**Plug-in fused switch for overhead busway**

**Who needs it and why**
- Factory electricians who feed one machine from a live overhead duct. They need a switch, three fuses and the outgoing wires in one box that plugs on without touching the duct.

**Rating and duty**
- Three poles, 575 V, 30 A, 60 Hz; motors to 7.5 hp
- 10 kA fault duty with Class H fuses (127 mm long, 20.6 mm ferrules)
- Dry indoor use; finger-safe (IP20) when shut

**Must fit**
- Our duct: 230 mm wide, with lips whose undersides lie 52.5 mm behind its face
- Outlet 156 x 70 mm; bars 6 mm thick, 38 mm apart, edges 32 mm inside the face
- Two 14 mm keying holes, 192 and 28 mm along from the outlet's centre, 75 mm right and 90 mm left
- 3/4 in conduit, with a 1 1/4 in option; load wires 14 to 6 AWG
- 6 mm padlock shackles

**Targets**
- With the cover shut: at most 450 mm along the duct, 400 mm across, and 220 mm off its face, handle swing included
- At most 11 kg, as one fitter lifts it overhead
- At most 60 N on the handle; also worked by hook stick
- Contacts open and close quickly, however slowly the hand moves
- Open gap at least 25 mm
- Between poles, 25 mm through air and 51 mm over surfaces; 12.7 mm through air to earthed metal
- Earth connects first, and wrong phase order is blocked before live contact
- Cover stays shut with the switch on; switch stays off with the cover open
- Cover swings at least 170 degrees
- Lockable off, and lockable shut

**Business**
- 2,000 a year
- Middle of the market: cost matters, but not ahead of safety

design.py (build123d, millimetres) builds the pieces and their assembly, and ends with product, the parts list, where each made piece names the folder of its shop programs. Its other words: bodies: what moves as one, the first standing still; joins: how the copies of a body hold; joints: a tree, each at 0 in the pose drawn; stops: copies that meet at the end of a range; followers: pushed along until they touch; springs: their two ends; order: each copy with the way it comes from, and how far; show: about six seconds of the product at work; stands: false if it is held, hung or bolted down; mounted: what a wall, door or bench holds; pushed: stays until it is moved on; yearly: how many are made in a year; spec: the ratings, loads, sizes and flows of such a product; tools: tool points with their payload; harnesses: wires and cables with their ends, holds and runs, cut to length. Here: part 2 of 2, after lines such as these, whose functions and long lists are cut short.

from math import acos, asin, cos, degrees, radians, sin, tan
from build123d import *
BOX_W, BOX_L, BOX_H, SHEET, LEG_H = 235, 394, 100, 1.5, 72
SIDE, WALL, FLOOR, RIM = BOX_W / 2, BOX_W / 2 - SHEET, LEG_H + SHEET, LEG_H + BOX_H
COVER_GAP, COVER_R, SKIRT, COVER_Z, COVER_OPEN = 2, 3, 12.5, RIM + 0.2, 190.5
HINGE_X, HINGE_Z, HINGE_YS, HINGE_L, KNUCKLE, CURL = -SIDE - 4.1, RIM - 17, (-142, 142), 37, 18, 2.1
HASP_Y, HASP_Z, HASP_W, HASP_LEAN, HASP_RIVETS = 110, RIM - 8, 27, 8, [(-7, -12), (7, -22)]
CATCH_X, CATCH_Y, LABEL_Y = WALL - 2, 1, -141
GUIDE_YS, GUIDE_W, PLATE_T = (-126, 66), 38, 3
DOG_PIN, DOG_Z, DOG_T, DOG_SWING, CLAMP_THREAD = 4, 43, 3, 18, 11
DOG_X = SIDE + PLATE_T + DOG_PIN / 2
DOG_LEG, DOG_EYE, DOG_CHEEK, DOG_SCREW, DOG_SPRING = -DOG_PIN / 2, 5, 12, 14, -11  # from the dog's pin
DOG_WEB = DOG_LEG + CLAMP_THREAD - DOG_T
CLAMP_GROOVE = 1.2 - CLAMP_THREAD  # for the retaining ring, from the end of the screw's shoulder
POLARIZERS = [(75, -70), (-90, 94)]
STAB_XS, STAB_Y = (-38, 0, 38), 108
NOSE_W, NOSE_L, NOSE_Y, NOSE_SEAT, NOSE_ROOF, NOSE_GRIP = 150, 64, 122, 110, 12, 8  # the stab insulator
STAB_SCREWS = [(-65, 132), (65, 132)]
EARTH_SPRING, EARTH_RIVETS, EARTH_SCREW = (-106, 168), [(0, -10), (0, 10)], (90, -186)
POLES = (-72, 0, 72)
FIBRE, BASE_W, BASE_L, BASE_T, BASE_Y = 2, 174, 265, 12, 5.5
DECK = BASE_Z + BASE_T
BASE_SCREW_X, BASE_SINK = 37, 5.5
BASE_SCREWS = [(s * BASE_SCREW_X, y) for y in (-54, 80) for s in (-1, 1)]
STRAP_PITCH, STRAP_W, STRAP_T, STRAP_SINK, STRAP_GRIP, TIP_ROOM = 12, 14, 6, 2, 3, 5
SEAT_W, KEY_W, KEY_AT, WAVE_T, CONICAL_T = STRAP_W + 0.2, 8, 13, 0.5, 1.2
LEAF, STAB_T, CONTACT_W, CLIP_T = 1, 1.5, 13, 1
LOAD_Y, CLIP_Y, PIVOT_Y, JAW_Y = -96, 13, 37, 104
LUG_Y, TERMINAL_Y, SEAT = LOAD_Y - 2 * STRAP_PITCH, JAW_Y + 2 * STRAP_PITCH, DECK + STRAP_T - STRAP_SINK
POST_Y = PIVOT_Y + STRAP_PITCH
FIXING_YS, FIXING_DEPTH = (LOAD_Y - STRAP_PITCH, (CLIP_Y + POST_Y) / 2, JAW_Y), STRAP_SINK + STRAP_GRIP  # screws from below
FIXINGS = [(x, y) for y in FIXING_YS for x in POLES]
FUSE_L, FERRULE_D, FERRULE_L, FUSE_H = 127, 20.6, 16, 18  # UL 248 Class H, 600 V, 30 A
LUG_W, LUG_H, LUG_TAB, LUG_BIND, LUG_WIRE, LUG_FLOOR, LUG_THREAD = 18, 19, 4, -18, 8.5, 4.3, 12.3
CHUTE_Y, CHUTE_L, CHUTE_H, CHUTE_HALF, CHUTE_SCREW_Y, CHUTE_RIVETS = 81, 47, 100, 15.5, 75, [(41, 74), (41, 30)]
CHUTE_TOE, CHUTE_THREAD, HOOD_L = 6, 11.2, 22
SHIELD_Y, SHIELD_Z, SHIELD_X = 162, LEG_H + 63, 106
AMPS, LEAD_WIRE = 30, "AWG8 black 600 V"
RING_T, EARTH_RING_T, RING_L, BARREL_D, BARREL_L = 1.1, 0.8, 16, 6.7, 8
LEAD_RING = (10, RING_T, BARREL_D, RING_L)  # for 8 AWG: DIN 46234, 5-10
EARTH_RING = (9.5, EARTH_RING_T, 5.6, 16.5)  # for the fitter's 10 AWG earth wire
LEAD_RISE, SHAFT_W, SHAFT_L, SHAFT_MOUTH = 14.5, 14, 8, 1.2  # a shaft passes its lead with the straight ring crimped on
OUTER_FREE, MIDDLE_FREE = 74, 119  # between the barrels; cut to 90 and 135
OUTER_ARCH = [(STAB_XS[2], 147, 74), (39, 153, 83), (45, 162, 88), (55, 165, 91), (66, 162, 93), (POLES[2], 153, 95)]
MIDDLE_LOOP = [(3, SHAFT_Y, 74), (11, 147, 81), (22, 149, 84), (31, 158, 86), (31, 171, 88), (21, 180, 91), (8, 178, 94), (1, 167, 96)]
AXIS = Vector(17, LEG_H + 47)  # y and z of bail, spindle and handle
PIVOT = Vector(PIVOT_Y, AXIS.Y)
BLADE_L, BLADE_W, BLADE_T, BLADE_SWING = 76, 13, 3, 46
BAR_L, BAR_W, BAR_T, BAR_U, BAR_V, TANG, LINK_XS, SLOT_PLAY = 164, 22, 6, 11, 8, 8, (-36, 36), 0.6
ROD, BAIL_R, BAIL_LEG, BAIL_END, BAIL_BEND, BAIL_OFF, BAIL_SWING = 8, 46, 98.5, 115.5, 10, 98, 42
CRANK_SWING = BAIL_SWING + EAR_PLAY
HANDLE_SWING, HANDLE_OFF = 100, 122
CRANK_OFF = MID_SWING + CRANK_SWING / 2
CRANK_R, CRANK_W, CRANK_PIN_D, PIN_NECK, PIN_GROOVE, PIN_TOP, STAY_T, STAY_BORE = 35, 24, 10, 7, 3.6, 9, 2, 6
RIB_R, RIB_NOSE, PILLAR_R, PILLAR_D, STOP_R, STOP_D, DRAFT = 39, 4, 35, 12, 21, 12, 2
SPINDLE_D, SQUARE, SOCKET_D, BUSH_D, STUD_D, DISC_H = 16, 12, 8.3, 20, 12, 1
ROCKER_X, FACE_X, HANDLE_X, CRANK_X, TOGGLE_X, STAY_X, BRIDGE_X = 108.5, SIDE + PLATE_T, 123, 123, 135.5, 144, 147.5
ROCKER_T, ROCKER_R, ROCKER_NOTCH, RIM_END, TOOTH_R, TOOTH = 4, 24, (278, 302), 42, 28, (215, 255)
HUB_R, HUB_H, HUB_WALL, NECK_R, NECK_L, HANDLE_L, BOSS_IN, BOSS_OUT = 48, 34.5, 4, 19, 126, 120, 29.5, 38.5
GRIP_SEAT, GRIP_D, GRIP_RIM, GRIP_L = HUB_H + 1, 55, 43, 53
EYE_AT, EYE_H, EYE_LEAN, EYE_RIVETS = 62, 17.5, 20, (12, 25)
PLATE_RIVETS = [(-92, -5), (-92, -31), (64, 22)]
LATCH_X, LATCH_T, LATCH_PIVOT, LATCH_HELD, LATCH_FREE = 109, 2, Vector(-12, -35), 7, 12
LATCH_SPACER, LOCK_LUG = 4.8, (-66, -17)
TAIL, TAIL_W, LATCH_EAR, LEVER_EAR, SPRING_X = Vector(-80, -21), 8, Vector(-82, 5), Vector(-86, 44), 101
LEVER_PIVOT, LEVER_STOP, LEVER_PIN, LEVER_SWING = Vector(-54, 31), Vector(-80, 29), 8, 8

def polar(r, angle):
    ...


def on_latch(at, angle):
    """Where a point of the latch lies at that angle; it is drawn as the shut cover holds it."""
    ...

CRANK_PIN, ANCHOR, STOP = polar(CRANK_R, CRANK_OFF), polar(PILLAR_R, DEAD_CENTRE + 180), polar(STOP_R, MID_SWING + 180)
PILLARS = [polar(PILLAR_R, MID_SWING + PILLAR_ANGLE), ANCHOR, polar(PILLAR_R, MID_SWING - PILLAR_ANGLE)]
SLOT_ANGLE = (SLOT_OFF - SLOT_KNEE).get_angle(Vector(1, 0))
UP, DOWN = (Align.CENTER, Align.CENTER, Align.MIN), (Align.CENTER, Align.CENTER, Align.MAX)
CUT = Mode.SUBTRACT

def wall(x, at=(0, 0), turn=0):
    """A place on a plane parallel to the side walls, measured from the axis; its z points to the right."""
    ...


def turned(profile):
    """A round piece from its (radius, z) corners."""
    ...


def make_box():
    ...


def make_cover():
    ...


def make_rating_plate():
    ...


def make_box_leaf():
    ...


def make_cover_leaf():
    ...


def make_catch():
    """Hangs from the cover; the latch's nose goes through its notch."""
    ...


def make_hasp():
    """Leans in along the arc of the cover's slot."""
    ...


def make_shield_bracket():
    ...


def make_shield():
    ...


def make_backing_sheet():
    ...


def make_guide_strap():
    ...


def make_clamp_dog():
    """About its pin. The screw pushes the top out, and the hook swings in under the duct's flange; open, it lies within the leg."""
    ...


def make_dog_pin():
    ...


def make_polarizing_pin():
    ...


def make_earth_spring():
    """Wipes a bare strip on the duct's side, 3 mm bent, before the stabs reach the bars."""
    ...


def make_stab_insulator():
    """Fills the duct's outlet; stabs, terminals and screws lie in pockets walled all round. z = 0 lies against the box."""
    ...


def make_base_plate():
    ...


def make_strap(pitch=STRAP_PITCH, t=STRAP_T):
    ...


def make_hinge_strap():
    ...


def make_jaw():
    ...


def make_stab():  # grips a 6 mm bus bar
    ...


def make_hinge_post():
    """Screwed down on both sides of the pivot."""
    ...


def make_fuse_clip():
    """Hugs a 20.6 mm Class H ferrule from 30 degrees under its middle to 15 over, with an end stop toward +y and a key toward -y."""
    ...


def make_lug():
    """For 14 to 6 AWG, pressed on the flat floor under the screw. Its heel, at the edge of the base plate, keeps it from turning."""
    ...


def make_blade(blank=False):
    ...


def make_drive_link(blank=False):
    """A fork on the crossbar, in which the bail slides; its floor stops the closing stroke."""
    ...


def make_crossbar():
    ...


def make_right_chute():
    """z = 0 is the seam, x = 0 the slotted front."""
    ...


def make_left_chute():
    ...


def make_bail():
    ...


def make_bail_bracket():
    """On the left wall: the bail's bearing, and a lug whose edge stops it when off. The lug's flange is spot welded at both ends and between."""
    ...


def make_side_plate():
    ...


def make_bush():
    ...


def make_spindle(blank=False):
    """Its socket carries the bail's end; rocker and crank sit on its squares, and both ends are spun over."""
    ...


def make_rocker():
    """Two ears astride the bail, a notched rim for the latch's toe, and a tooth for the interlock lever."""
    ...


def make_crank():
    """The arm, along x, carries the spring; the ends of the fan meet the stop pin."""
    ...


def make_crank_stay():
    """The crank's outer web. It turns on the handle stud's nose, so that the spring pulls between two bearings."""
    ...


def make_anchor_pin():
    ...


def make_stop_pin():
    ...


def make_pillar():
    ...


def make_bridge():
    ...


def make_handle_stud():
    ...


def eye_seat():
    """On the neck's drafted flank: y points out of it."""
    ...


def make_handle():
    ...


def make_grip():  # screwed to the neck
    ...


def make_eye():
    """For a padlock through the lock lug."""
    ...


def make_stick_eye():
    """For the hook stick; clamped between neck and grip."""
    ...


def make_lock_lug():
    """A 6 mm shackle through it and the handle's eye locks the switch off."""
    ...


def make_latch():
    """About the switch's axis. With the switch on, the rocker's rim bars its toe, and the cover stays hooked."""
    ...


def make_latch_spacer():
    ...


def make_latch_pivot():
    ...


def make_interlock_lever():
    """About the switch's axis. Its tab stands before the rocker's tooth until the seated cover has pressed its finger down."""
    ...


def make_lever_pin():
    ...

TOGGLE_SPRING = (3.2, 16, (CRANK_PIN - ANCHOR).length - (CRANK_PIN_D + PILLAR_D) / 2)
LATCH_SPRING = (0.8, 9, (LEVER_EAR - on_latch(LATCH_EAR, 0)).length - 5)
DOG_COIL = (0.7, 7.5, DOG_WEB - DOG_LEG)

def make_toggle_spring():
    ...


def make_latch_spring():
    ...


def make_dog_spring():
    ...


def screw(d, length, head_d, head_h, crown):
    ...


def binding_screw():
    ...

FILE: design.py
def shoulder_screw():
    """z = 0 is the shoulder's end."""
    with BuildPart() as piece:
        with Locations((0, 0, 12)):
            add(screw(6, 12 + CLAMP_THREAD, 13, 5.5, 1))
        Cylinder(8 / 2, 12, align=UP)
        add(Pos(Z=CLAMP_GROOVE) * washer(4, 7, 0.75), mode=CUT)
    return piece.part


def retaining_ring():
    """Keeps a clamp screw in its dog; pushed on from the side, with its opening, toward +y, ahead."""
    with BuildPart() as ring:
        with BuildSketch():
            Circle(9 / 2)
            Circle(4 / 2, mode=CUT)
            Rectangle(3.4, 9, align=(Align.CENTER, Align.MIN), mode=CUT)
        extrude(amount=0.7)
    return ring.part


def hinge_bolt():
    with BuildPart() as bolt:
        with BuildSketch():
            RegularPolygon(7 / 2, 6, major_radius=False)
        extrude(amount=2.8)
        Cylinder(4 / 2, 12, align=DOWN)
    return bolt.part


def rivet(d, grip):
    with BuildPart() as piece:
        with BuildSketch(Plane.XZ):
            with BuildLine():
                Polyline((0.875 * d, 0), (d / 2, 0), (d / 2, -grip), (0.875 * d, -grip))
                TangentArc((0, -grip - 0.6 * d), (0.875 * d, -grip), tangent=(1, 0))
                Line((0, -grip - 0.6 * d), (0, 0.6 * d))
                TangentArc((0, 0.6 * d), (0.875 * d, 0), tangent=(1, 0))
            make_face()
        revolve()
    return piece.part


def clinch_nut(d, shank, body, height):
    return turned([(d / 2, -0.9), (shank / 2, -0.9), (shank / 2, 0), (body / 2, 0), (body / 2, height), (d / 2, height)])


def washer(bore, d, t, dish=0):
    return turned([(bore / 2, 0), (d / 2, dish), (d / 2, dish + t), (bore / 2, t)])


def lock_nut(d, flats, hexagon, height):
    with BuildPart() as nut:
        with BuildSketch():
            RegularPolygon(flats / 2, 6, major_radius=False)
        extrude(amount=hexagon)
        Cylinder(flats / 2 - 0.4, height, align=UP)
        Hole(d / 2)
    return nut.part


def ring_terminal(d, t, barrel, reach, bent=False):
    with BuildPart() as ring:
        with BuildSketch():
            Circle(d / 2)
            Rectangle(5, 13, align=(Align.CENTER, Align.MIN))
            Circle(5.3 / 2, mode=CUT)
        extrude(amount=t)
        with Locations(Pos(0, LEAD_RISE, t - BARREL_L) if bent else Pos(0, reach, barrel / 2) * Rot(X=90)):
            Cylinder(barrel / 2, BARREL_L, align=UP)
    return ring.part


# Places
FLIP, HALF_TURN, ALONG_Y = Rot(Y=180), Rot(Z=180), Rot(Z=90)
OPENED = Pos(HINGE_X, 0, HINGE_Z) * Rot(Y=-COVER_OPEN) * Pos(-HINGE_X, 0, -HINGE_Z)
HINGES = [Pos(HINGE_X, y, HINGE_Z) for y in HINGE_YS]
CLAMPS = [(s, y) for s in (1, -1) for y in GUIDE_YS]
DOGS = [Pos(s * DOG_X, y, DOG_Z) * Rot(Z=90 - 90 * s) for s, y in CLAMPS]
JAWS = [Pos(x, JAW_Y, SEAT) for x in POLES]
STABS = [Pos(x, STAB_Y, FLOOR - NOSE_ROOF + STRAP_SINK - STRAP_T) * FLIP for x in STAB_XS]
FEET = [at * Pos(0, STRAP_PITCH, t) for places, t in ((JAWS, LEAF), (STABS, STAB_T)) for at in places]
RINGS = [at * Pos(0, STRAP_PITCH) for at in FEET]
CONTACT_SEATS = FEET[::-1] + [Pos(x, y, SEAT + z) for y, z in ((LOAD_Y, CLIP_T), (CLIP_Y, CLIP_T), (POST_Y, 0)) for x in POLES]
RING_SEATS, LUG_SEATS = [at * Pos(Z=RING_T) for at in RINGS], [Pos(x, LUG_Y, SEAT + LUG_TAB) for x in POLES]
FIXING_SEATS = [Pos(x, y, DECK - FIXING_DEPTH) * FLIP for x, y in FIXINGS] + [at * Pos(Z=-STRAP_T - STRAP_GRIP) * FLIP for at in STABS]
TOE_SEATS = [Pos(x, CHUTE_SCREW_Y, DECK + CHUTE_TOE) for x in POLES]
POST_SEATS = [wall(x, PIVOT - AXIS) * side * Pos(Z=BLADE_T / 2 + LEAF) for side in (Pos(), FLIP) for x in POLES]
FUSES = [Pos(x, (CLIP_Y + LOAD_Y) / 2, SEAT + FUSE_H) * Rot(X=90) for x in POLES]
HANDLE = wall(HANDLE_X, turn=HANDLE_OFF)
EARTH = Pos(*EARTH_SCREW, FLOOR) * ALONG_Y
NUT_X = HANDLE_X + BOSS_OUT


def hung(x, a, b, length):
    """The place of a spring midway between two anchors."""
    start, end = wall(x, a).position, wall(x, b).position
    return Plane((start + end) / 2 - (end - start).normalized() * length / 2, z_dir=end - start).location


TOGGLE_AT = hung(TOGGLE_X, ANCHOR, CRANK_PIN, TOGGLE_SPRING[2]) * Pos(Z=(PILLAR_D - CRANK_PIN_D) / 4)
LATCH_SPRING_AT = hung(SPRING_X, LEVER_EAR, on_latch(LATCH_EAR, 0), LATCH_SPRING[2])
DOG_SPRINGS = [dog * Pos(DOG_LEG, 0, DOG_SPRING) * Rot(Y=90) for dog in DOGS]

if __name__ == "__main__":
    guide, dog, dog_pin, dog_spring = make_guide_strap(), make_clamp_dog(), make_dog_pin(), make_dog_spring()
    box_leaf, cover_leaf, shield_bracket, polarizer = make_box_leaf(), make_cover_leaf(), make_shield_bracket(), make_polarizing_pin()
    strap, jaw, stab, post, clip, lug = make_strap(), make_jaw(), make_stab(), make_hinge_post(), make_fuse_clip(), make_lug()
    blade, link, right_chute, left_chute = make_blade(), make_drive_link(), make_right_chute(), make_left_chute()
    anchor_pin, pillar, ring, binder = make_anchor_pin(), make_pillar(), ring_terminal(*LEAD_RING), binding_screw()
    m5x6, m5x8, m5x10, m5x12, m5x16 = (screw(5, length, 9.5, 3.7, 1.8) for length in (6, 8, 10, 12, 16))
    m5_nut, conical, wave = clinch_nut(5, 6.4, 8.7, 2), washer(5.3, 11, CONICAL_T), washer(5.3, 10, WAVE_T)
    clamp_screw, wall_rivet, lever_pin = shoulder_screw(), rivet(4, SHEET + 2), make_lever_pin()
    tube = Cylinder(FERRULE_D / 2 - 0.5, FUSE_L - 2 * FERRULE_L)
    ferrule = Cylinder(FERRULE_D / 2, FERRULE_L)
    assembly = Compound(children=[
        Pos(Z=LEG_H) * make_box(),  # Box-1
        *[Pos(0, y) * guide for y in GUIDE_YS],  # Guide strap
        *[at * dog for at in DOGS],  # Clamp dog
        *[at * Rot(X=90) * dog_pin for at in DOGS],  # Dog pin
        *[at * dog_spring for at in DOG_SPRINGS],  # Dog spring
        *[at * rivet(3, PLATE_T) for at in DOG_SPRINGS],  # Seat rivet
        *[at * Pos(DOG_WEB + DOG_T, 0, DOG_SCREW) * Rot(Y=90) * clamp_screw for at in DOGS],  # Clamp screw
        *[at * Pos(DOG_WEB + DOG_T, 0, DOG_SCREW) * Rot(Y=90) * Pos(Z=CLAMP_GROOVE) * retaining_ring() for at in DOGS],  # Clamp ring
        *[Pos(x, y, LEG_H) * FLIP * polarizer for x, y in POLARIZERS],  # Polarizing pin
        *[Pos(x, y, LEG_H) * FLIP * m5_nut for x, y in BASE_SCREWS + [EARTH_SCREW]],  # Clinch nut
        *[Pos(x, y, FLOOR) * m5_nut for x, y in STAB_SCREWS],  # Clinch nut
        *[Pos(s * SHIELD_X, SHIELD_Y, SHIELD_Z - 2) * FLIP * m5_nut for s in (1, -1)],  # Clinch nut
        Pos(*EARTH_SPRING, LEG_H) * make_earth_spring(),  # Earth spring-1
        *[Pos(*EARTH_SPRING, FLOOR) * Pos(at) * rivet(3, SHEET + LEAF) for at in EARTH_RIVETS],  # Earth rivet
        EARTH * ring_terminal(*EARTH_RING),  # Earth terminal-1
        EARTH * Pos(Z=EARTH_RING_T) * conical,  # Earth washer-1
        EARTH * Pos(Z=EARTH_RING_T + CONICAL_T) * m5x6,  # Earth screw-1
        *[at * Rot(X=90) * box_leaf for at in HINGES],  # Box leaf
        *[OPENED * at * Rot(X=-90) * cover_leaf for at in HINGES],  # Cover leaf
        *[at * Rot(X=90) * Pos(Z=HINGE_L / 2) * rivet(4, HINGE_L) for at in HINGES],  # Hinge pin
        OPENED * Pos(Z=COVER_Z) * make_cover(),  # Cover-1
        OPENED * Pos(CATCH_X, CATCH_Y, COVER_Z) * make_catch(),  # Catch-1
        OPENED * Pos(0, LABEL_Y, COVER_Z + SHEET) * make_rating_plate(),  # Rating plate-1
        Pos(WALL - 1, HASP_Y, HASP_Z) * make_hasp(),  # Hasp-1
        *[Pos(SIDE, HASP_Y + y, HASP_Z + z) * Rot(Y=90) * wall_rivet for y, z in HASP_RIVETS],  # Wall rivet
        *[Pos(s * SHIELD_X, SHIELD_Y, SHIELD_Z - 2) * Rot(Z=90 - 90 * s) * shield_bracket for s in (1, -1)],  # Shield bracket
        Pos(0, SHIELD_Y, SHIELD_Z) * make_shield(),  # Shield-1
        Pos(Z=FLOOR) * make_backing_sheet(),  # Backing sheet-1
        Pos(Z=DECK) * make_base_plate(),  # Base plate-1
        Pos(0, NOSE_Y, LEG_H) * make_stab_insulator(),  # Stab insulator-1
        *[Pos(x, LOAD_Y - STRAP_PITCH, SEAT - STRAP_T) * ALONG_Y * strap for x in POLES],  # Strap
        *[Pos(x, FIXING_YS[1], SEAT - STRAP_T) * ALONG_Y * make_hinge_strap() for x in POLES],  # Hinge strap
        *[at * Pos(0, STRAP_PITCH, -STRAP_T) * ALONG_Y * strap for at in JAWS + STABS],  # Strap
        *[at * wave for at in FIXING_SEATS + TOE_SEATS],  # Wave washer
        *[at * Pos(Z=WAVE_T) * m5x8 for at in FIXING_SEATS],  # Strap screw
        *[at * jaw for at in JAWS],  # Jaw
        *[at * stab for at in STABS],  # Stab
        *[Pos(x, PIVOT_Y, SEAT - LEAF) * post for x in POLES],  # Hinge post
        *[Pos(x, LOAD_Y, SEAT) * HALF_TURN * clip for x in POLES],  # Fuse clip
        *[Pos(x, CLIP_Y, SEAT) * clip for x in POLES],  # Fuse clip
        *[Pos(x, LUG_Y, SEAT) * lug for x in POLES],  # Lug
        *[Pos(x, LUG_Y + LUG_BIND, SEAT + LUG_H + 1) * binder for x in POLES],  # Binding screw
        *[at * ring for at in RINGS[:3]],  # Ring terminal
        *[at * ring_terminal(*LEAD_RING, bent=True) for at in RINGS[3:]],  # Stab terminal
        *[at * conical for at in CONTACT_SEATS + LUG_SEATS + RING_SEATS],  # Conical washer
        *[at * Pos(Z=CONICAL_T) * m5x10 for at in RING_SEATS],  # Terminal screw
        *[at * Pos(Z=CONICAL_T) * m5x8 for at in CONTACT_SEATS],  # Contact screw
        *[at * Pos(Z=CONICAL_T) * m5x12 for at in LUG_SEATS],  # Lug screw
        *[wall(x, PIVOT - AXIS, BLADE_SWING) * blade for x in POLES],  # Blade
        *[at * washer(4.3, 9, WAVE_T) for at in POST_SEATS],  # Blade washer
        *[at * Pos(Z=WAVE_T) * hinge_bolt() for at in POST_SEATS[:3]],  # Blade bolt
        *[at * Pos(Z=WAVE_T) * lock_nut(4, 7, 3.2, 5) for at in POST_SEATS[3:]],  # Blade nut
        Pos(0, PIVOT.X, PIVOT.Y) * Rot(X=BLADE_SWING) * Pos(0, BAR_U, BAR_V + BAR_T) * make_crossbar(),  # Crossbar-1
        *[wall(x, PIVOT - AXIS, BLADE_SWING) * link for x in LINK_XS],  # Drive link
        *[wall(x, Vector(CHUTE_Y, DECK) - AXIS) * right_chute for x in POLES],  # Right chute
        *[wall(x, Vector(CHUTE_Y, DECK) - AXIS) * left_chute for x in POLES],  # Left chute
        *[Pos(x + CHUTE_HALF, CHUTE_Y + y, DECK + z) * Rot(Y=90) * rivet(4, 2 * CHUTE_HALF) for x in POLES for y, z in CHUTE_RIVETS],  # Chute rivet
        *[at * Pos(Z=WAVE_T) * m5x16 for at in TOE_SEATS],  # Chute screw
        *[Pos(x, y, DECK - BASE_SINK) * m5x12 for x, y in BASE_SCREWS],  # Base screw
        *[Pos(x, y, LEG_H - NOSE_GRIP) * FLIP * m5x12 for x, y in STAB_SCREWS],  # Base screw
        *[Pos(s * SHIELD_X, SHIELD_Y, SHIELD_Z + FIBRE) * m5x8 for s in (1, -1)],  # Shield screw
        *[at * tube for at in FUSES],  # Fuse
        *[at * Pos(Z=s * (FUSE_L - FERRULE_L) / 2) * ferrule for s in (1, -1) for at in FUSES],  # Fuse ferrule
        Pos(0, AXIS.X, AXIS.Y) * Rot(X=BAIL_OFF) * make_bail(),  # Bail-1
        wall(-WALL) * make_bail_bracket(),  # Bail bracket-1
        wall(SIDE) * make_side_plate(),  # Side plate-1
        *[wall(FACE_X, at) * rivet(4, SHEET + PLATE_T) for at in PLATE_RIVETS],  # Plate rivet
        wall(FACE_X) * make_bush(),  # Bush-1
        wall(ROCKER_X + ROCKER_T) * make_spindle(),  # Spindle-1
        wall(ROCKER_X) * make_rocker(),  # Rocker-1
        wall(CRANK_X, turn=CRANK_OFF) * make_crank(),  # Crank-1
        wall(CRANK_X + PLATE_T, CRANK_PIN) * anchor_pin,  # Anchor pin-1
        wall(STAY_X, turn=CRANK_OFF) * make_crank_stay(),  # Crank stay-1
        wall(FACE_X, STOP) * make_stop_pin(),  # Stop pin-1
        TOGGLE_AT * make_toggle_spring(),  # Toggle spring-1
        *[wall(FACE_X, at) * pillar for at in PILLARS],  # Pillar
        wall(BRIDGE_X) * make_bridge(),  # Bridge-1
        wall(BRIDGE_X + PLATE_T) * make_handle_stud(),  # Handle stud-1
        wall(HANDLE_X + BOSS_IN - DISC_H) * washer(12.2, 25, 0.7, DISC_H - 0.7),  # Disc spring-1
        HANDLE * make_handle(),  # Handle-1
        HANDLE * Pos(HANDLE_L, 0, GRIP_SEAT) * make_stick_eye(),  # Stick eye-1
        HANDLE * Pos(HANDLE_L, 0, GRIP_SEAT + PLATE_T) * make_grip(),  # Grip-1
        HANDLE * Pos(HANDLE_L, 0, HUB_H - HUB_WALL) * FLIP * screw(8, 20, 14, 4.4, 3.7),  # Grip screw-1
        HANDLE * eye_seat() * make_eye(),  # Eye-1
        *[HANDLE * eye_seat() * Pos(x, PLATE_T) * Rot(X=-90) * rivet(4, PLATE_T + HUB_WALL) for x in EYE_RIVETS],  # Eye rivet
        wall(NUT_X) * washer(8.4, 16, 1.6),  # Handle washer-1
        wall(NUT_X + 1.6) * lock_nut(8, 13, 6.8, 9.2),  # Handle nut-1
        wall(FACE_X, LOCK_LUG) * Rot(Y=-90) * make_lock_lug(),  # Lock lug-1
        wall(LATCH_X, LATCH_PIVOT, -LATCH_HELD) * Pos(-LATCH_PIVOT) * make_latch(),  # Latch-1
        wall(WALL - LATCH_SPACER, LATCH_PIVOT) * make_latch_spacer(),  # Latch spacer-1
        wall(WALL - LATCH_SPACER, LATCH_PIVOT) * FLIP * make_latch_pivot(),  # Latch pivot-1
        wall(WALL - PLATE_T - 0.1) * make_interlock_lever(),  # Interlock lever-1
        *[wall(WALL, at) * FLIP * lever_pin for at in (LEVER_PIVOT, LEVER_STOP)],  # Lever pin
        LATCH_SPRING_AT * make_latch_spring(),  # Latch spring-1
    ])


def copies(name, last, first=1):
    return [f"{name}-{n}" for n in range(first, last + 1)]


def made(material, finish, *names, **more):
    return {name: {"folder": name.lower().replace(" ", "_"), "material": material, "finish": finish, **more} for name in names}


def point(place, x=0, y=0, z=0):
    return list((place * Pos(x, y, z)).position)


def put(names, way=None, travel=40):
    return {"put": [names] if isinstance(names, str) else names, **({"from": way, "travel": travel} if way else {})}


def hinge(name, at, span, axis=(1, 0, 0), **more):
    return {"name": name, "type": "hinge", "on": "frame", "moves": name, "at": point(at), "axis": axis, "range": span, **more}


def thread(d, pitch, length):
    return {"male": True, "d": d, "pitch": pitch, "from": [0, 0, 0], "to": [0, 0, -length]}


def spring(copy, place, length, body, start="frame"):
    return {"copy": copy, "from": [start, point(place)], "to": [body, point(place, z=length)]}


def lead(n, free, way):
    """The line lead of pole n: from its stab up the insulator's shaft, and bent by hand to its jaw, where the chute's hood covers it."""
    return {"name": f"Line lead L{n}", "after": f"Stab terminal-{n}",
            "ends": {"stab": {"on": f"Stab-{n}", "drawn": f"Stab terminal-{n}", "by": "ring M5",
                              "at": point(RINGS[n + 2], 0, LEAD_RISE, RING_T - BARREL_L), "out": ABOVE},
                     "jaw": {"on": f"Jaw-{n}", "drawn": f"Ring terminal-{n}", "by": "ring M5",
                             "at": point(RINGS[n - 1], 0, RING_L, BARREL_D / 2), "out": BACK, "after": f"Ring terminal-{n}"}},
            "runs": [{"via": ["stab", free, *way, "jaw"], "dressed": True}],
            "wires": [[f"L{n}", "stab.1", "jaw.1", LEAD_WIRE, AMPS]]}


ABOVE, BELOW, RIGHT, LEFT, FRONT, BACK = [0, 0, 1], [0, 0, -1], [1, 0, 0], [-1, 0, 0], [0, -1, 0], [0, 1, 0]
PAINT, LINING, ZINC, TIN = "#a4ad9d paint", "#8d968d paint", "zinc steel", "tin"
STEEL, SPRUNG = {"material": "steel", "finish": ZINC}, {"material": "spring steel", "finish": "blackened steel"}
FUSE = "cartridge fuse Class H 600 V 30 A, 20.6 x 127"
EYE_WAY = list(Plane(HANDLE * eye_seat()).y_dir)
FORK_WAY = polar(15, SLOT_ANGLE + BLADE_SWING)
UNBARRED = {"interlock": -LEVER_SWING}
SWITCH_ON, SWITCH_OFF = (  # the spring throws the rocker well before the handle's stop
    [{"move": {"handle": -on * HANDLE_SWING}, "seconds": 1.2}, {"move": {"rocker": -on * CRANK_SWING}, "seconds": 0.2}] for on in (1, 0))

product = {
    "name": "Fusible busway plug-in unit, 30 A, 575 V, 3 poles",
    "yearly": 2000,
    "pieces": {
        **made("steel DC01", PAINT, "Box", "Cover", inside=LINING),
        **made("steel DC01", PAINT, "Box leaf", "Cover leaf"),
        **made("steel DC01", LINING, "Catch", "Shield bracket"),
        **made("mild steel S235", LINING, "Bail bracket"),
        **made("mild steel S235", PAINT, "Guide strap", "Clamp dog", "Dog pin", "Side plate", "Lock lug", "Hasp", "Eye", "Stick eye"),
        **made("mild steel S235", ZINC, "Rocker", "Crank", "Bridge", "Latch", "Latch spacer", "Interlock lever"),
        **made("structural steel S355", ZINC, "Bail"),
        **made("mild steel S235", PAINT, "Lever pin", set=True),
        **made("mild steel S235", ZINC, "Drive link", "Spindle", "Handle stud", "Anchor pin", "Pillar", "Stop pin", "Latch pivot", "Polarizing pin", set=True),
        **made("cast iron", PAINT, "Handle", inside="#1e1e20 paint"),
        **made("cast iron", PAINT, "Grip"),
        **made("bronze CuSn12", "bronze", "Bush"),
        **made("phosphor bronze", "bronze", "Crank stay"),
        **made("spring steel", "blackened steel", "Toggle spring", "Latch spring", "Dog spring"),
        **made("aluminium 5052-H32", "aluminium", "Rating plate"),
        **made("aluminium 6061-T6", TIN, "Lug"),
        **made("brass C360", TIN, "Strap", "Hinge strap"),
        **made("copper ETP", "silver", "Blade", set=True),
        **made("phosphor bronze", "silver", "Jaw", "Stab", "Hinge post"),
        **made("phosphor bronze", TIN, "Fuse clip", "Earth spring"),
        **made("phenolic laminate", "#7d3a26 plastic", "Base plate"),
        **made("phenolic laminate", "#96401f plastic", "Crossbar"),
        **made("vulcanised fibre", "#34353a plastic", "Backing sheet", "Shield"),
        **made("BMC", "#6f6f74 plastic", "Right chute", "Left chute", "Stab insulator"),
        "Fuse": {"bought": FUSE, "finish": "#b08a45 plastic", "material": "vulcanised fibre", "grams": 40},
        "Fuse ferrule": {"bought": FUSE, "finish": "#77755a paint", "material": "brass", "grams": 8},
        **{name: {"bought": f"crimp ring terminal {size}", "finish": TIN, "material": "copper", "grams": 2} for name, size in (
            ("Ring terminal", "8 AWG, hole 5.3"), ("Stab terminal", "8 AWG, hole 5.3, bent 90 degrees"), ("Earth terminal", "10 AWG, hole 5.3"))},
        "Binding screw": {"bought": "dog point set screw DIN 915, M10 x 12", **STEEL, "grams": 5, "threads": [thread(10, 1.5, 9.5)]},
        # its shoulder seats on the dog as the hook draws tight, and takes the rest of the screwdriver's torque
        "Clamp screw": {"bought": "shoulder screw 8 x 12, thread M6 x 11, grooved for its ring", **STEEL, "grams": 12, "threads": [thread(6, 1, CLAMP_THREAD)]},
        "Clamp ring": {"bought": "retaining ring DIN 6799, size 4", **SPRUNG, "grams": 0.2},
        **{name: {"bought": "ISO7045 M5x8"} for name in ("Strap screw", "Contact screw", "Shield screw")},
        "Terminal screw": {"bought": "ISO7045 M5x10"},  # tightened to 2 Nm
        "Earth screw": {"bought": "ISO7045 M5x6"},
        **{name: {"bought": "ISO7045 M5x12"} for name in ("Base screw", "Lug screw")},
        "Chute screw": {"bought": "ISO7045 M5x16"},
        **{name: {"bought": "conical spring washer DIN 6796, 5.3 x 11 x 1.2", **SPRUNG, "grams": 0.7} for name in ("Conical washer", "Earth washer")},
        "Disc spring": {"bought": "disc spring DIN 2093 C, 25 x 12.2 x 0.7, free height 1.6", **SPRUNG, "grams": 2},
        "Wave washer": {"bought": "DIN137 M5"},
        "Blade washer": {"bought": "DIN137 M4"},
        "Blade bolt": {"bought": "ISO4017 M4x12"},
        "Blade nut": {"bought": "ISO10511 M4"},  # set so that the blade turns with 0.15 Nm: about 80 N on each face
        "Grip screw": {"bought": "ISO7380 M8x20"},  # with thread lock
        "Handle washer": {"bought": "ISO7089 M8"},
        "Handle nut": {"bought": "ISO7040 M8"},
        "Clinch nut": {"bought": "CLINCH M5"},
        "Earth rivet": {"bought": "RIVET 3x2.5"},
        "Seat rivet": {"bought": "RIVET 3x3"},
        "Wall rivet": {"bought": "RIVET 4x3.5", "finish": PAINT},
        "Plate rivet": {"bought": "RIVET 4x4.5", "finish": PAINT},
        "Eye rivet": {"bought": "RIVET 4x7", "finish": PAINT},
        "Chute rivet": {"bought": "RIVET 4x31"},
        "Hinge pin": {"bought": "RIVET 4x37"},
    },
    "bodies": {
        "frame": ["Box-1"],
        "cover": ["Cover-1", "Catch-1", "Rating plate-1", *copies("Cover leaf", 2), *copies("Hinge pin", 2)],
        "latch": ["Latch-1"],
        "interlock": ["Interlock lever-1"],
        "handle": ["Handle-1", "Stick eye-1", "Grip-1", "Grip screw-1", "Eye-1", *copies("Eye rivet", 2)],
        "rocker": ["Rocker-1", "Spindle-1", "Crank-1", "Anchor pin-1", "Crank stay-1"],
        "bail": ["Bail-1"],
        "blades": ["Crossbar-1", *copies("Blade", 3), *copies("Drive link", 2)],
        **{f"dog {n}": [f"Clamp dog-{n}"] for n in range(1, 5)},
        **{f"screw {n}": [f"Clamp screw-{n}", f"Clamp ring-{n}"] for n in range(1, 5)},
    },
    "joins": [
        *[[c, "Box-1", "weld"] for c in copies("Guide strap", 2) + copies("Box leaf", 2) + copies("Shield bracket", 2) + ["Bail bracket-1"]],  # spot welds
        *[[c, "Cover-1", "weld"] for c in copies("Cover leaf", 2) + ["Catch-1"]],  # spot welds
        *[[f"Dog pin-{n}", f"Guide strap-{2 - n % 2}", "weld"] for n in range(1, 5)],  # projection welds, with the hook on a gauge
        ["Lock lug-1", "Side plate-1", "weld"],
        ["Rating plate-1", "Cover-1", "glue"],
        *[[c, "Box-1", "press"] for c in copies("Clinch nut", 7)],  # all these nuts are clinched: the sheet flows into a groove
        *[[f"Clinch nut-{7 + n}", f"Shield bracket-{n}", "press"] for n in (1, 2)],
        ["Bush-1", "Side plate-1", "press"],
        *[[c, "Box-1", "stake"] for c in copies("Polarizing pin", 2) + copies("Lever pin", 2) + ["Latch pivot-1"]],
        *[[c, "Crossbar-1", "stake"] for c in copies("Blade", 3) + copies("Drive link", 2)],
        *[["Spindle-1", c, "stake"] for c in ("Rocker-1", "Crank-1")],
        *[["Anchor pin-1", c, "stake"] for c in ("Crank-1", "Crank stay-1")],
        *[[c, "Side plate-1", "stake"] for c in copies("Pillar", 3) + ["Stop pin-1"]],
        *[[c, "Bridge-1", "stake"] for c in copies("Pillar", 3) + ["Handle stud-1"]],
        *[[f"Fuse ferrule-{n}", f"Fuse clip-{n}", "snap"] for n in range(1, 7)],
        *[[f"Clamp ring-{n}", f"Clamp screw-{n}", "snap"] for n in range(1, 5)],
    ],
    "joints": [
        hinge("latch", wall(LATCH_X, LATCH_PIVOT), [0, LATCH_FREE]),  # the shut cover's catch holds it part way
        hinge("interlock", wall(WALL, LEVER_PIVOT), [-LEVER_SWING, 0]),
        hinge("cover", HINGES[0], [0, COVER_OPEN], (0, 1, 0), after={"latch": LATCH_FREE, **UNBARRED}, holds_by="hand"),
        hinge("handle", wall(HANDLE_X + BOSS_IN), [-HANDLE_SWING, 0], after=UNBARRED, holds_by=["Disc spring-1", "Handle-1"]),
        hinge("rocker", wall(SIDE), [-CRANK_SWING, 0], after=UNBARRED),
        # the toggle holds the bail at either end; between them only the blades' pivots brake it
        hinge("bail", wall(ROCKER_X), [-BAIL_SWING - 0.2, 0.2], holds_by=["Hinge post-1", "Blade-1"]),
        hinge("blades", wall(0, PIVOT - AXIS), [-BLADE_SWING - 1, 1]),
        # backed out a little further than this range, the screws' rings meet the dogs
        *[hinge(f"dog {n}", DOGS[n - 1], [0, DOG_SWING], (0, -s, 0)) for n, (s, y) in enumerate(CLAMPS, 1)],
        *[{"name": f"screw {n}", "type": "screw", "on": f"dog {n}", "moves": f"screw {n}", "at": point(DOGS[n - 1], DOG_WEB, 0, DOG_SCREW),
           "axis": [-s, 0, 0], "pitch": 1, "range": [-1980, 0]} for n, (s, y) in enumerate(CLAMPS, 1)],
    ],
    "stops": [
        {"joint": "cover", "at": 0, "between": ["Cover-1", "Box leaf-1"]},
        {"joint": "cover", "at": COVER_OPEN, "between": ["Cover-1", "Box-1"]},
        {"joint": "latch", "at": 0, "between": ["Latch-1", "Side plate-1"]},
        {"joint": "latch", "at": LATCH_FREE, "between": ["Latch-1", "Side plate-1"]},
        *[{"joint": "interlock", "at": at, "between": ["Interlock lever-1", "Lever pin-2"]} for at in (0, -LEVER_SWING)],
        *[{"joint": "rocker", "at": at, "between": ["Crank-1", "Stop pin-1"]} for at in (0, -CRANK_SWING)],
        *[{"joint": f"screw {n}", "at": 0, "between": [f"Clamp screw-{n}", f"Clamp dog-{n}"]} for n in range(1, 5)],
        *[{"joint": "handle", "at": at, "between": ["Handle-1", "Bridge-1"]} for at in (0, -HANDLE_SWING)],
    ],
    "followers": [
        {"joint": "rocker", "between": ["Crank-1", "Handle-1"], "pushed": True},  # past dead centre the spring throws it to its stop
        {"joint": "bail", "between": ["Bail-1", "Rocker-1"], "pushed": True},
        {"joint": "blades", "between": ["Drive link-2", "Bail-1"], "pushed": True},
        *[{"joint": f"dog {n}", "between": [f"Clamp screw-{n}", f"Guide strap-{2 - n % 2}"], "toward": 1} for n in range(1, 5)],
    ],
    "springs": [
        spring("Toggle spring-1", TOGGLE_AT, TOGGLE_SPRING[2], "rocker"),
        spring("Latch spring-1", LATCH_SPRING_AT, LATCH_SPRING[2], "latch", "interlock"),
        *[spring(f"Dog spring-{n}", at, DOG_COIL[2], f"dog {n}") for n, at in enumerate(DOG_SPRINGS, 1)],
    ],
    # the load's three wires and its earth wire come in with the fitter's conduit, and are no part of the unit
    "harnesses": [lead(1, OUTER_FREE, [(-x, y, z) for x, y, z in OUTER_ARCH]), lead(2, MIDDLE_FREE, MIDDLE_LOOP), lead(3, OUTER_FREE, OUTER_ARCH)],
    "order": [
        put("Box-1"),
        put(copies("Guide strap", 2), BELOW),
        put(copies("Box leaf", 2), LEFT),
        *[{"group": f"bracket-{n}", "steps": [put(f"Shield bracket-{n}"), put(f"Clinch nut-{7 + n}", BELOW)]} for n in (1, 2)],
        *[put(name, ABOVE, 80) for name in ("@bracket-1", "@bracket-2", "Bail bracket-1")],
        *[put(f"{name}-{n}", [s, 0, 0]) for n, (s, _) in enumerate(CLAMPS, 1) for name in ("Seat rivet", "Dog spring", "Clamp dog")],
        put(copies("Dog pin", 4), FRONT),
        put(copies("Clamp screw", 2), RIGHT),
        put(copies("Clamp screw", 4, 3), LEFT),
        put(copies("Clamp ring", 2), FRONT),
        put(copies("Clamp ring", 4, 3), BACK),
        put(copies("Clinch nut", 7, 6), ABOVE, 110),
        put(copies("Clinch nut", 5) + copies("Polarizing pin", 2) + ["Earth spring-1"], BELOW),
        put(copies("Earth rivet", 2), ABOVE, 110),
        *[put(f"Earth {name}-1", ABOVE, 110) for name in ("terminal", "washer", "screw")],
        {"put": ["Backing sheet-1"], "path": [[0, 0, 4], [7, 0, 0], [0, 0, 110]]},
        put(["Interlock lever-1", "Hasp-1"], LEFT),
        put(copies("Lever pin", 2), LEFT),
        {"group": "latch", "steps": [put("Latch pivot-1"), put("Latch-1", RIGHT), put("Latch spacer-1", RIGHT)]},
        {"put": ["@latch"], "path": [[-45, 0, 0], [0, 0, 110]]},
        put(copies("Wall rivet", 2), RIGHT),
        {"group": "stabs", "steps": [
            put("Stab insulator-1"),
            put(copies("Strap", 9, 7), BELOW),
            put(copies("Wave washer", 12, 10), ABOVE),
            put(copies("Strap screw", 12, 10), ABOVE),
            put(copies("Stab", 3), BELOW),
            put(copies("Stab terminal", 3), BELOW),  # each on its lead, which goes up its shaft with the straight ring first
            put(copies("Conical washer", 3) + copies("Conical washer", 24, 22), BELOW),
            put(copies("Contact screw", 3) + copies("Terminal screw", 6, 4), BELOW)]},
        put("@stabs", BELOW, 80),
        put(copies("Base screw", 6, 5), BELOW),
        {"group": "blades", "steps": [
            put("Crossbar-1"),
            put(copies("Blade", 3), [0, sin(radians(BLADE_SWING)), -cos(radians(BLADE_SWING))]),
            put(copies("Drive link", 2), [0, -sin(radians(BLADE_SWING)), cos(radians(BLADE_SWING))])]},
        *[{"group": f"chute {n}", "steps": [
            put(f"Left chute-{n}"),
            put(f"Right chute-{n}", RIGHT),
            put(copies("Chute rivet", 2 * n, 2 * n - 1), RIGHT)]} for n in (1, 2, 3)],
        {"group": "base", "steps": [
            put("Base plate-1"),
            put(copies("Strap", 6) + copies("Hinge strap", 3), ABOVE),
            put(copies("Wave washer", 9), BELOW),
            put(copies("Strap screw", 9), BELOW),
            put(copies("Jaw", 3) + copies("Hinge post", 3) + copies("Lug", 3), ABOVE),
            put(copies("Fuse clip", 6), ABOVE),
            put(copies("Conical washer", 18, 4), ABOVE),
            put(copies("Contact screw", 15, 4) + copies("Lug screw", 3) + copies("Binding screw", 3), ABOVE)]},
        put("@base", ABOVE, 130),
        put(copies("Base screw", 4), ABOVE, 110),
        put(copies("Ring terminal", 3), ABOVE, 20),  # the leads are bent over and screwed down while the jaws still lie open
        put(copies("Conical washer", 21, 19), ABOVE, 110),
        put(copies("Terminal screw", 3), ABOVE, 110),
        *[put(f"@chute {n}", ABOVE, 110) for n in (1, 2, 3)],
        put(copies("Wave washer", 15, 13), ABOVE, 110),
        put(copies("Chute screw", 3), ABOVE, 110),
        {"put": ["@blades"], "path": [[0, -14, 0], [0, 0, 80]]},
        *[{"put": names, "path": [[20 * s, 0, 0], [0, 30, 0], [0, 0, 70]]} for names, s in (
            (copies("Blade washer", 3), 1), (copies("Blade bolt", 3), 1), (copies("Blade washer", 6, 4), -1), (copies("Blade nut", 3), -1))],
        {"put": ["Bail-1"], "path": [[6, 0, 0], [0, FORK_WAY.X, FORK_WAY.Y], [-6, 0, 0], [0, 32, 0], [0, 0, 70]]},
        {"group": "bridge", "steps": [put("Bridge-1"), put("Handle stud-1", RIGHT)]},
        {"group": "crank", "steps": [put("Crank-1"), put("Anchor pin-1", RIGHT), put("Spindle-1", LEFT)]},
        {"group": "mechanism", "steps": [
            put("Side plate-1"),
            put(["Lock lug-1", "Bush-1", "Stop pin-1"] + copies("Pillar", 3), RIGHT),
            put("@crank", RIGHT),
            put("Rocker-1", LEFT),
            put("Toggle spring-1", RIGHT),
            put("Crank stay-1", RIGHT),
            put("@bridge", RIGHT)]},
        put("@mechanism", RIGHT, 70),
        put(copies("Plate rivet", 3), RIGHT),
        put("Latch spring-1", LEFT),
        {"group": "handle", "steps": [
            put("Handle-1"),
            put("Eye-1", EYE_WAY),
            put(copies("Eye rivet", 2), EYE_WAY),
            put("Stick eye-1", RIGHT),
            put("Grip-1", RIGHT),
            put("Grip screw-1", LEFT)]},
        put("Disc spring-1", RIGHT),
        put("@handle", RIGHT, 60),
        put("Handle washer-1", RIGHT),
        put("Handle nut-1", RIGHT),
        put("Shield-1", ABOVE, 70),
        put(copies("Shield screw", 2), ABOVE, 70),

        *[{"put": [f"Fuse-{n}", f"Fuse ferrule-{n}", f"Fuse ferrule-{n + 3}"], "path": [[0, 0, 26], [0, -30, 0], [0, 0, 70]]} for n in (1, 2, 3)],
        {"group": "cover", "steps": [
            put("Cover-1"),
            put(copies("Cover leaf", 2) + ["Catch-1"], list(-Plane(OPENED).z_dir)),
            put("Rating plate-1", BELOW)]},
        put("@cover", LEFT),
        put(copies("Hinge pin", 2), FRONT, 45),
    ],
    "show": [
        {"move": UNBARRED, "seconds": 0.3},
        *SWITCH_ON,
        *SWITCH_OFF,
        {"move": {"latch": LATCH_FREE}, "seconds": 0.3},
        {"move": {"cover": COVER_OPEN}, "seconds": 1.6},
        {"move": {"latch": LATCH_HELD}, "seconds": 0.3},
        *SWITCH_ON,
    ],
    "stands": False,
    "mounted": copies("Guide strap", 2),
    "spec": {
        "volts": 575, "amps": AMPS, "hz": 60, "ka": 10, "bil_kv": 6, "watts_lost": 15, "cooling": "AN", "grams": 9800,
        "ip": 20,  # on the duct, with the cover shut and the conduit fitted
        "mates": [["Stab-1", "busway bar 6"], ["Guide strap-1", "busway duct 230"], ["Fuse clip-1", "Class H clips 600 V 30 A"],
                  ["Box-1", "conduit knockout 3/4"], ["Lug-1", "wire 14 to 6 AWG"]],
        "swap": {"pull": ABOVE, "grip": "Box-1", "release": "screw 1", "live": False, "tools": True},  # all four screws free it
        # the hand drives the blades only part of the way, and the spring that it has wound does the rest
        "work": [{"drive": "handle", "by": "hand", "out": "blades", "travel": BLADE_SWING, "newtons": 2000}],
    },
}
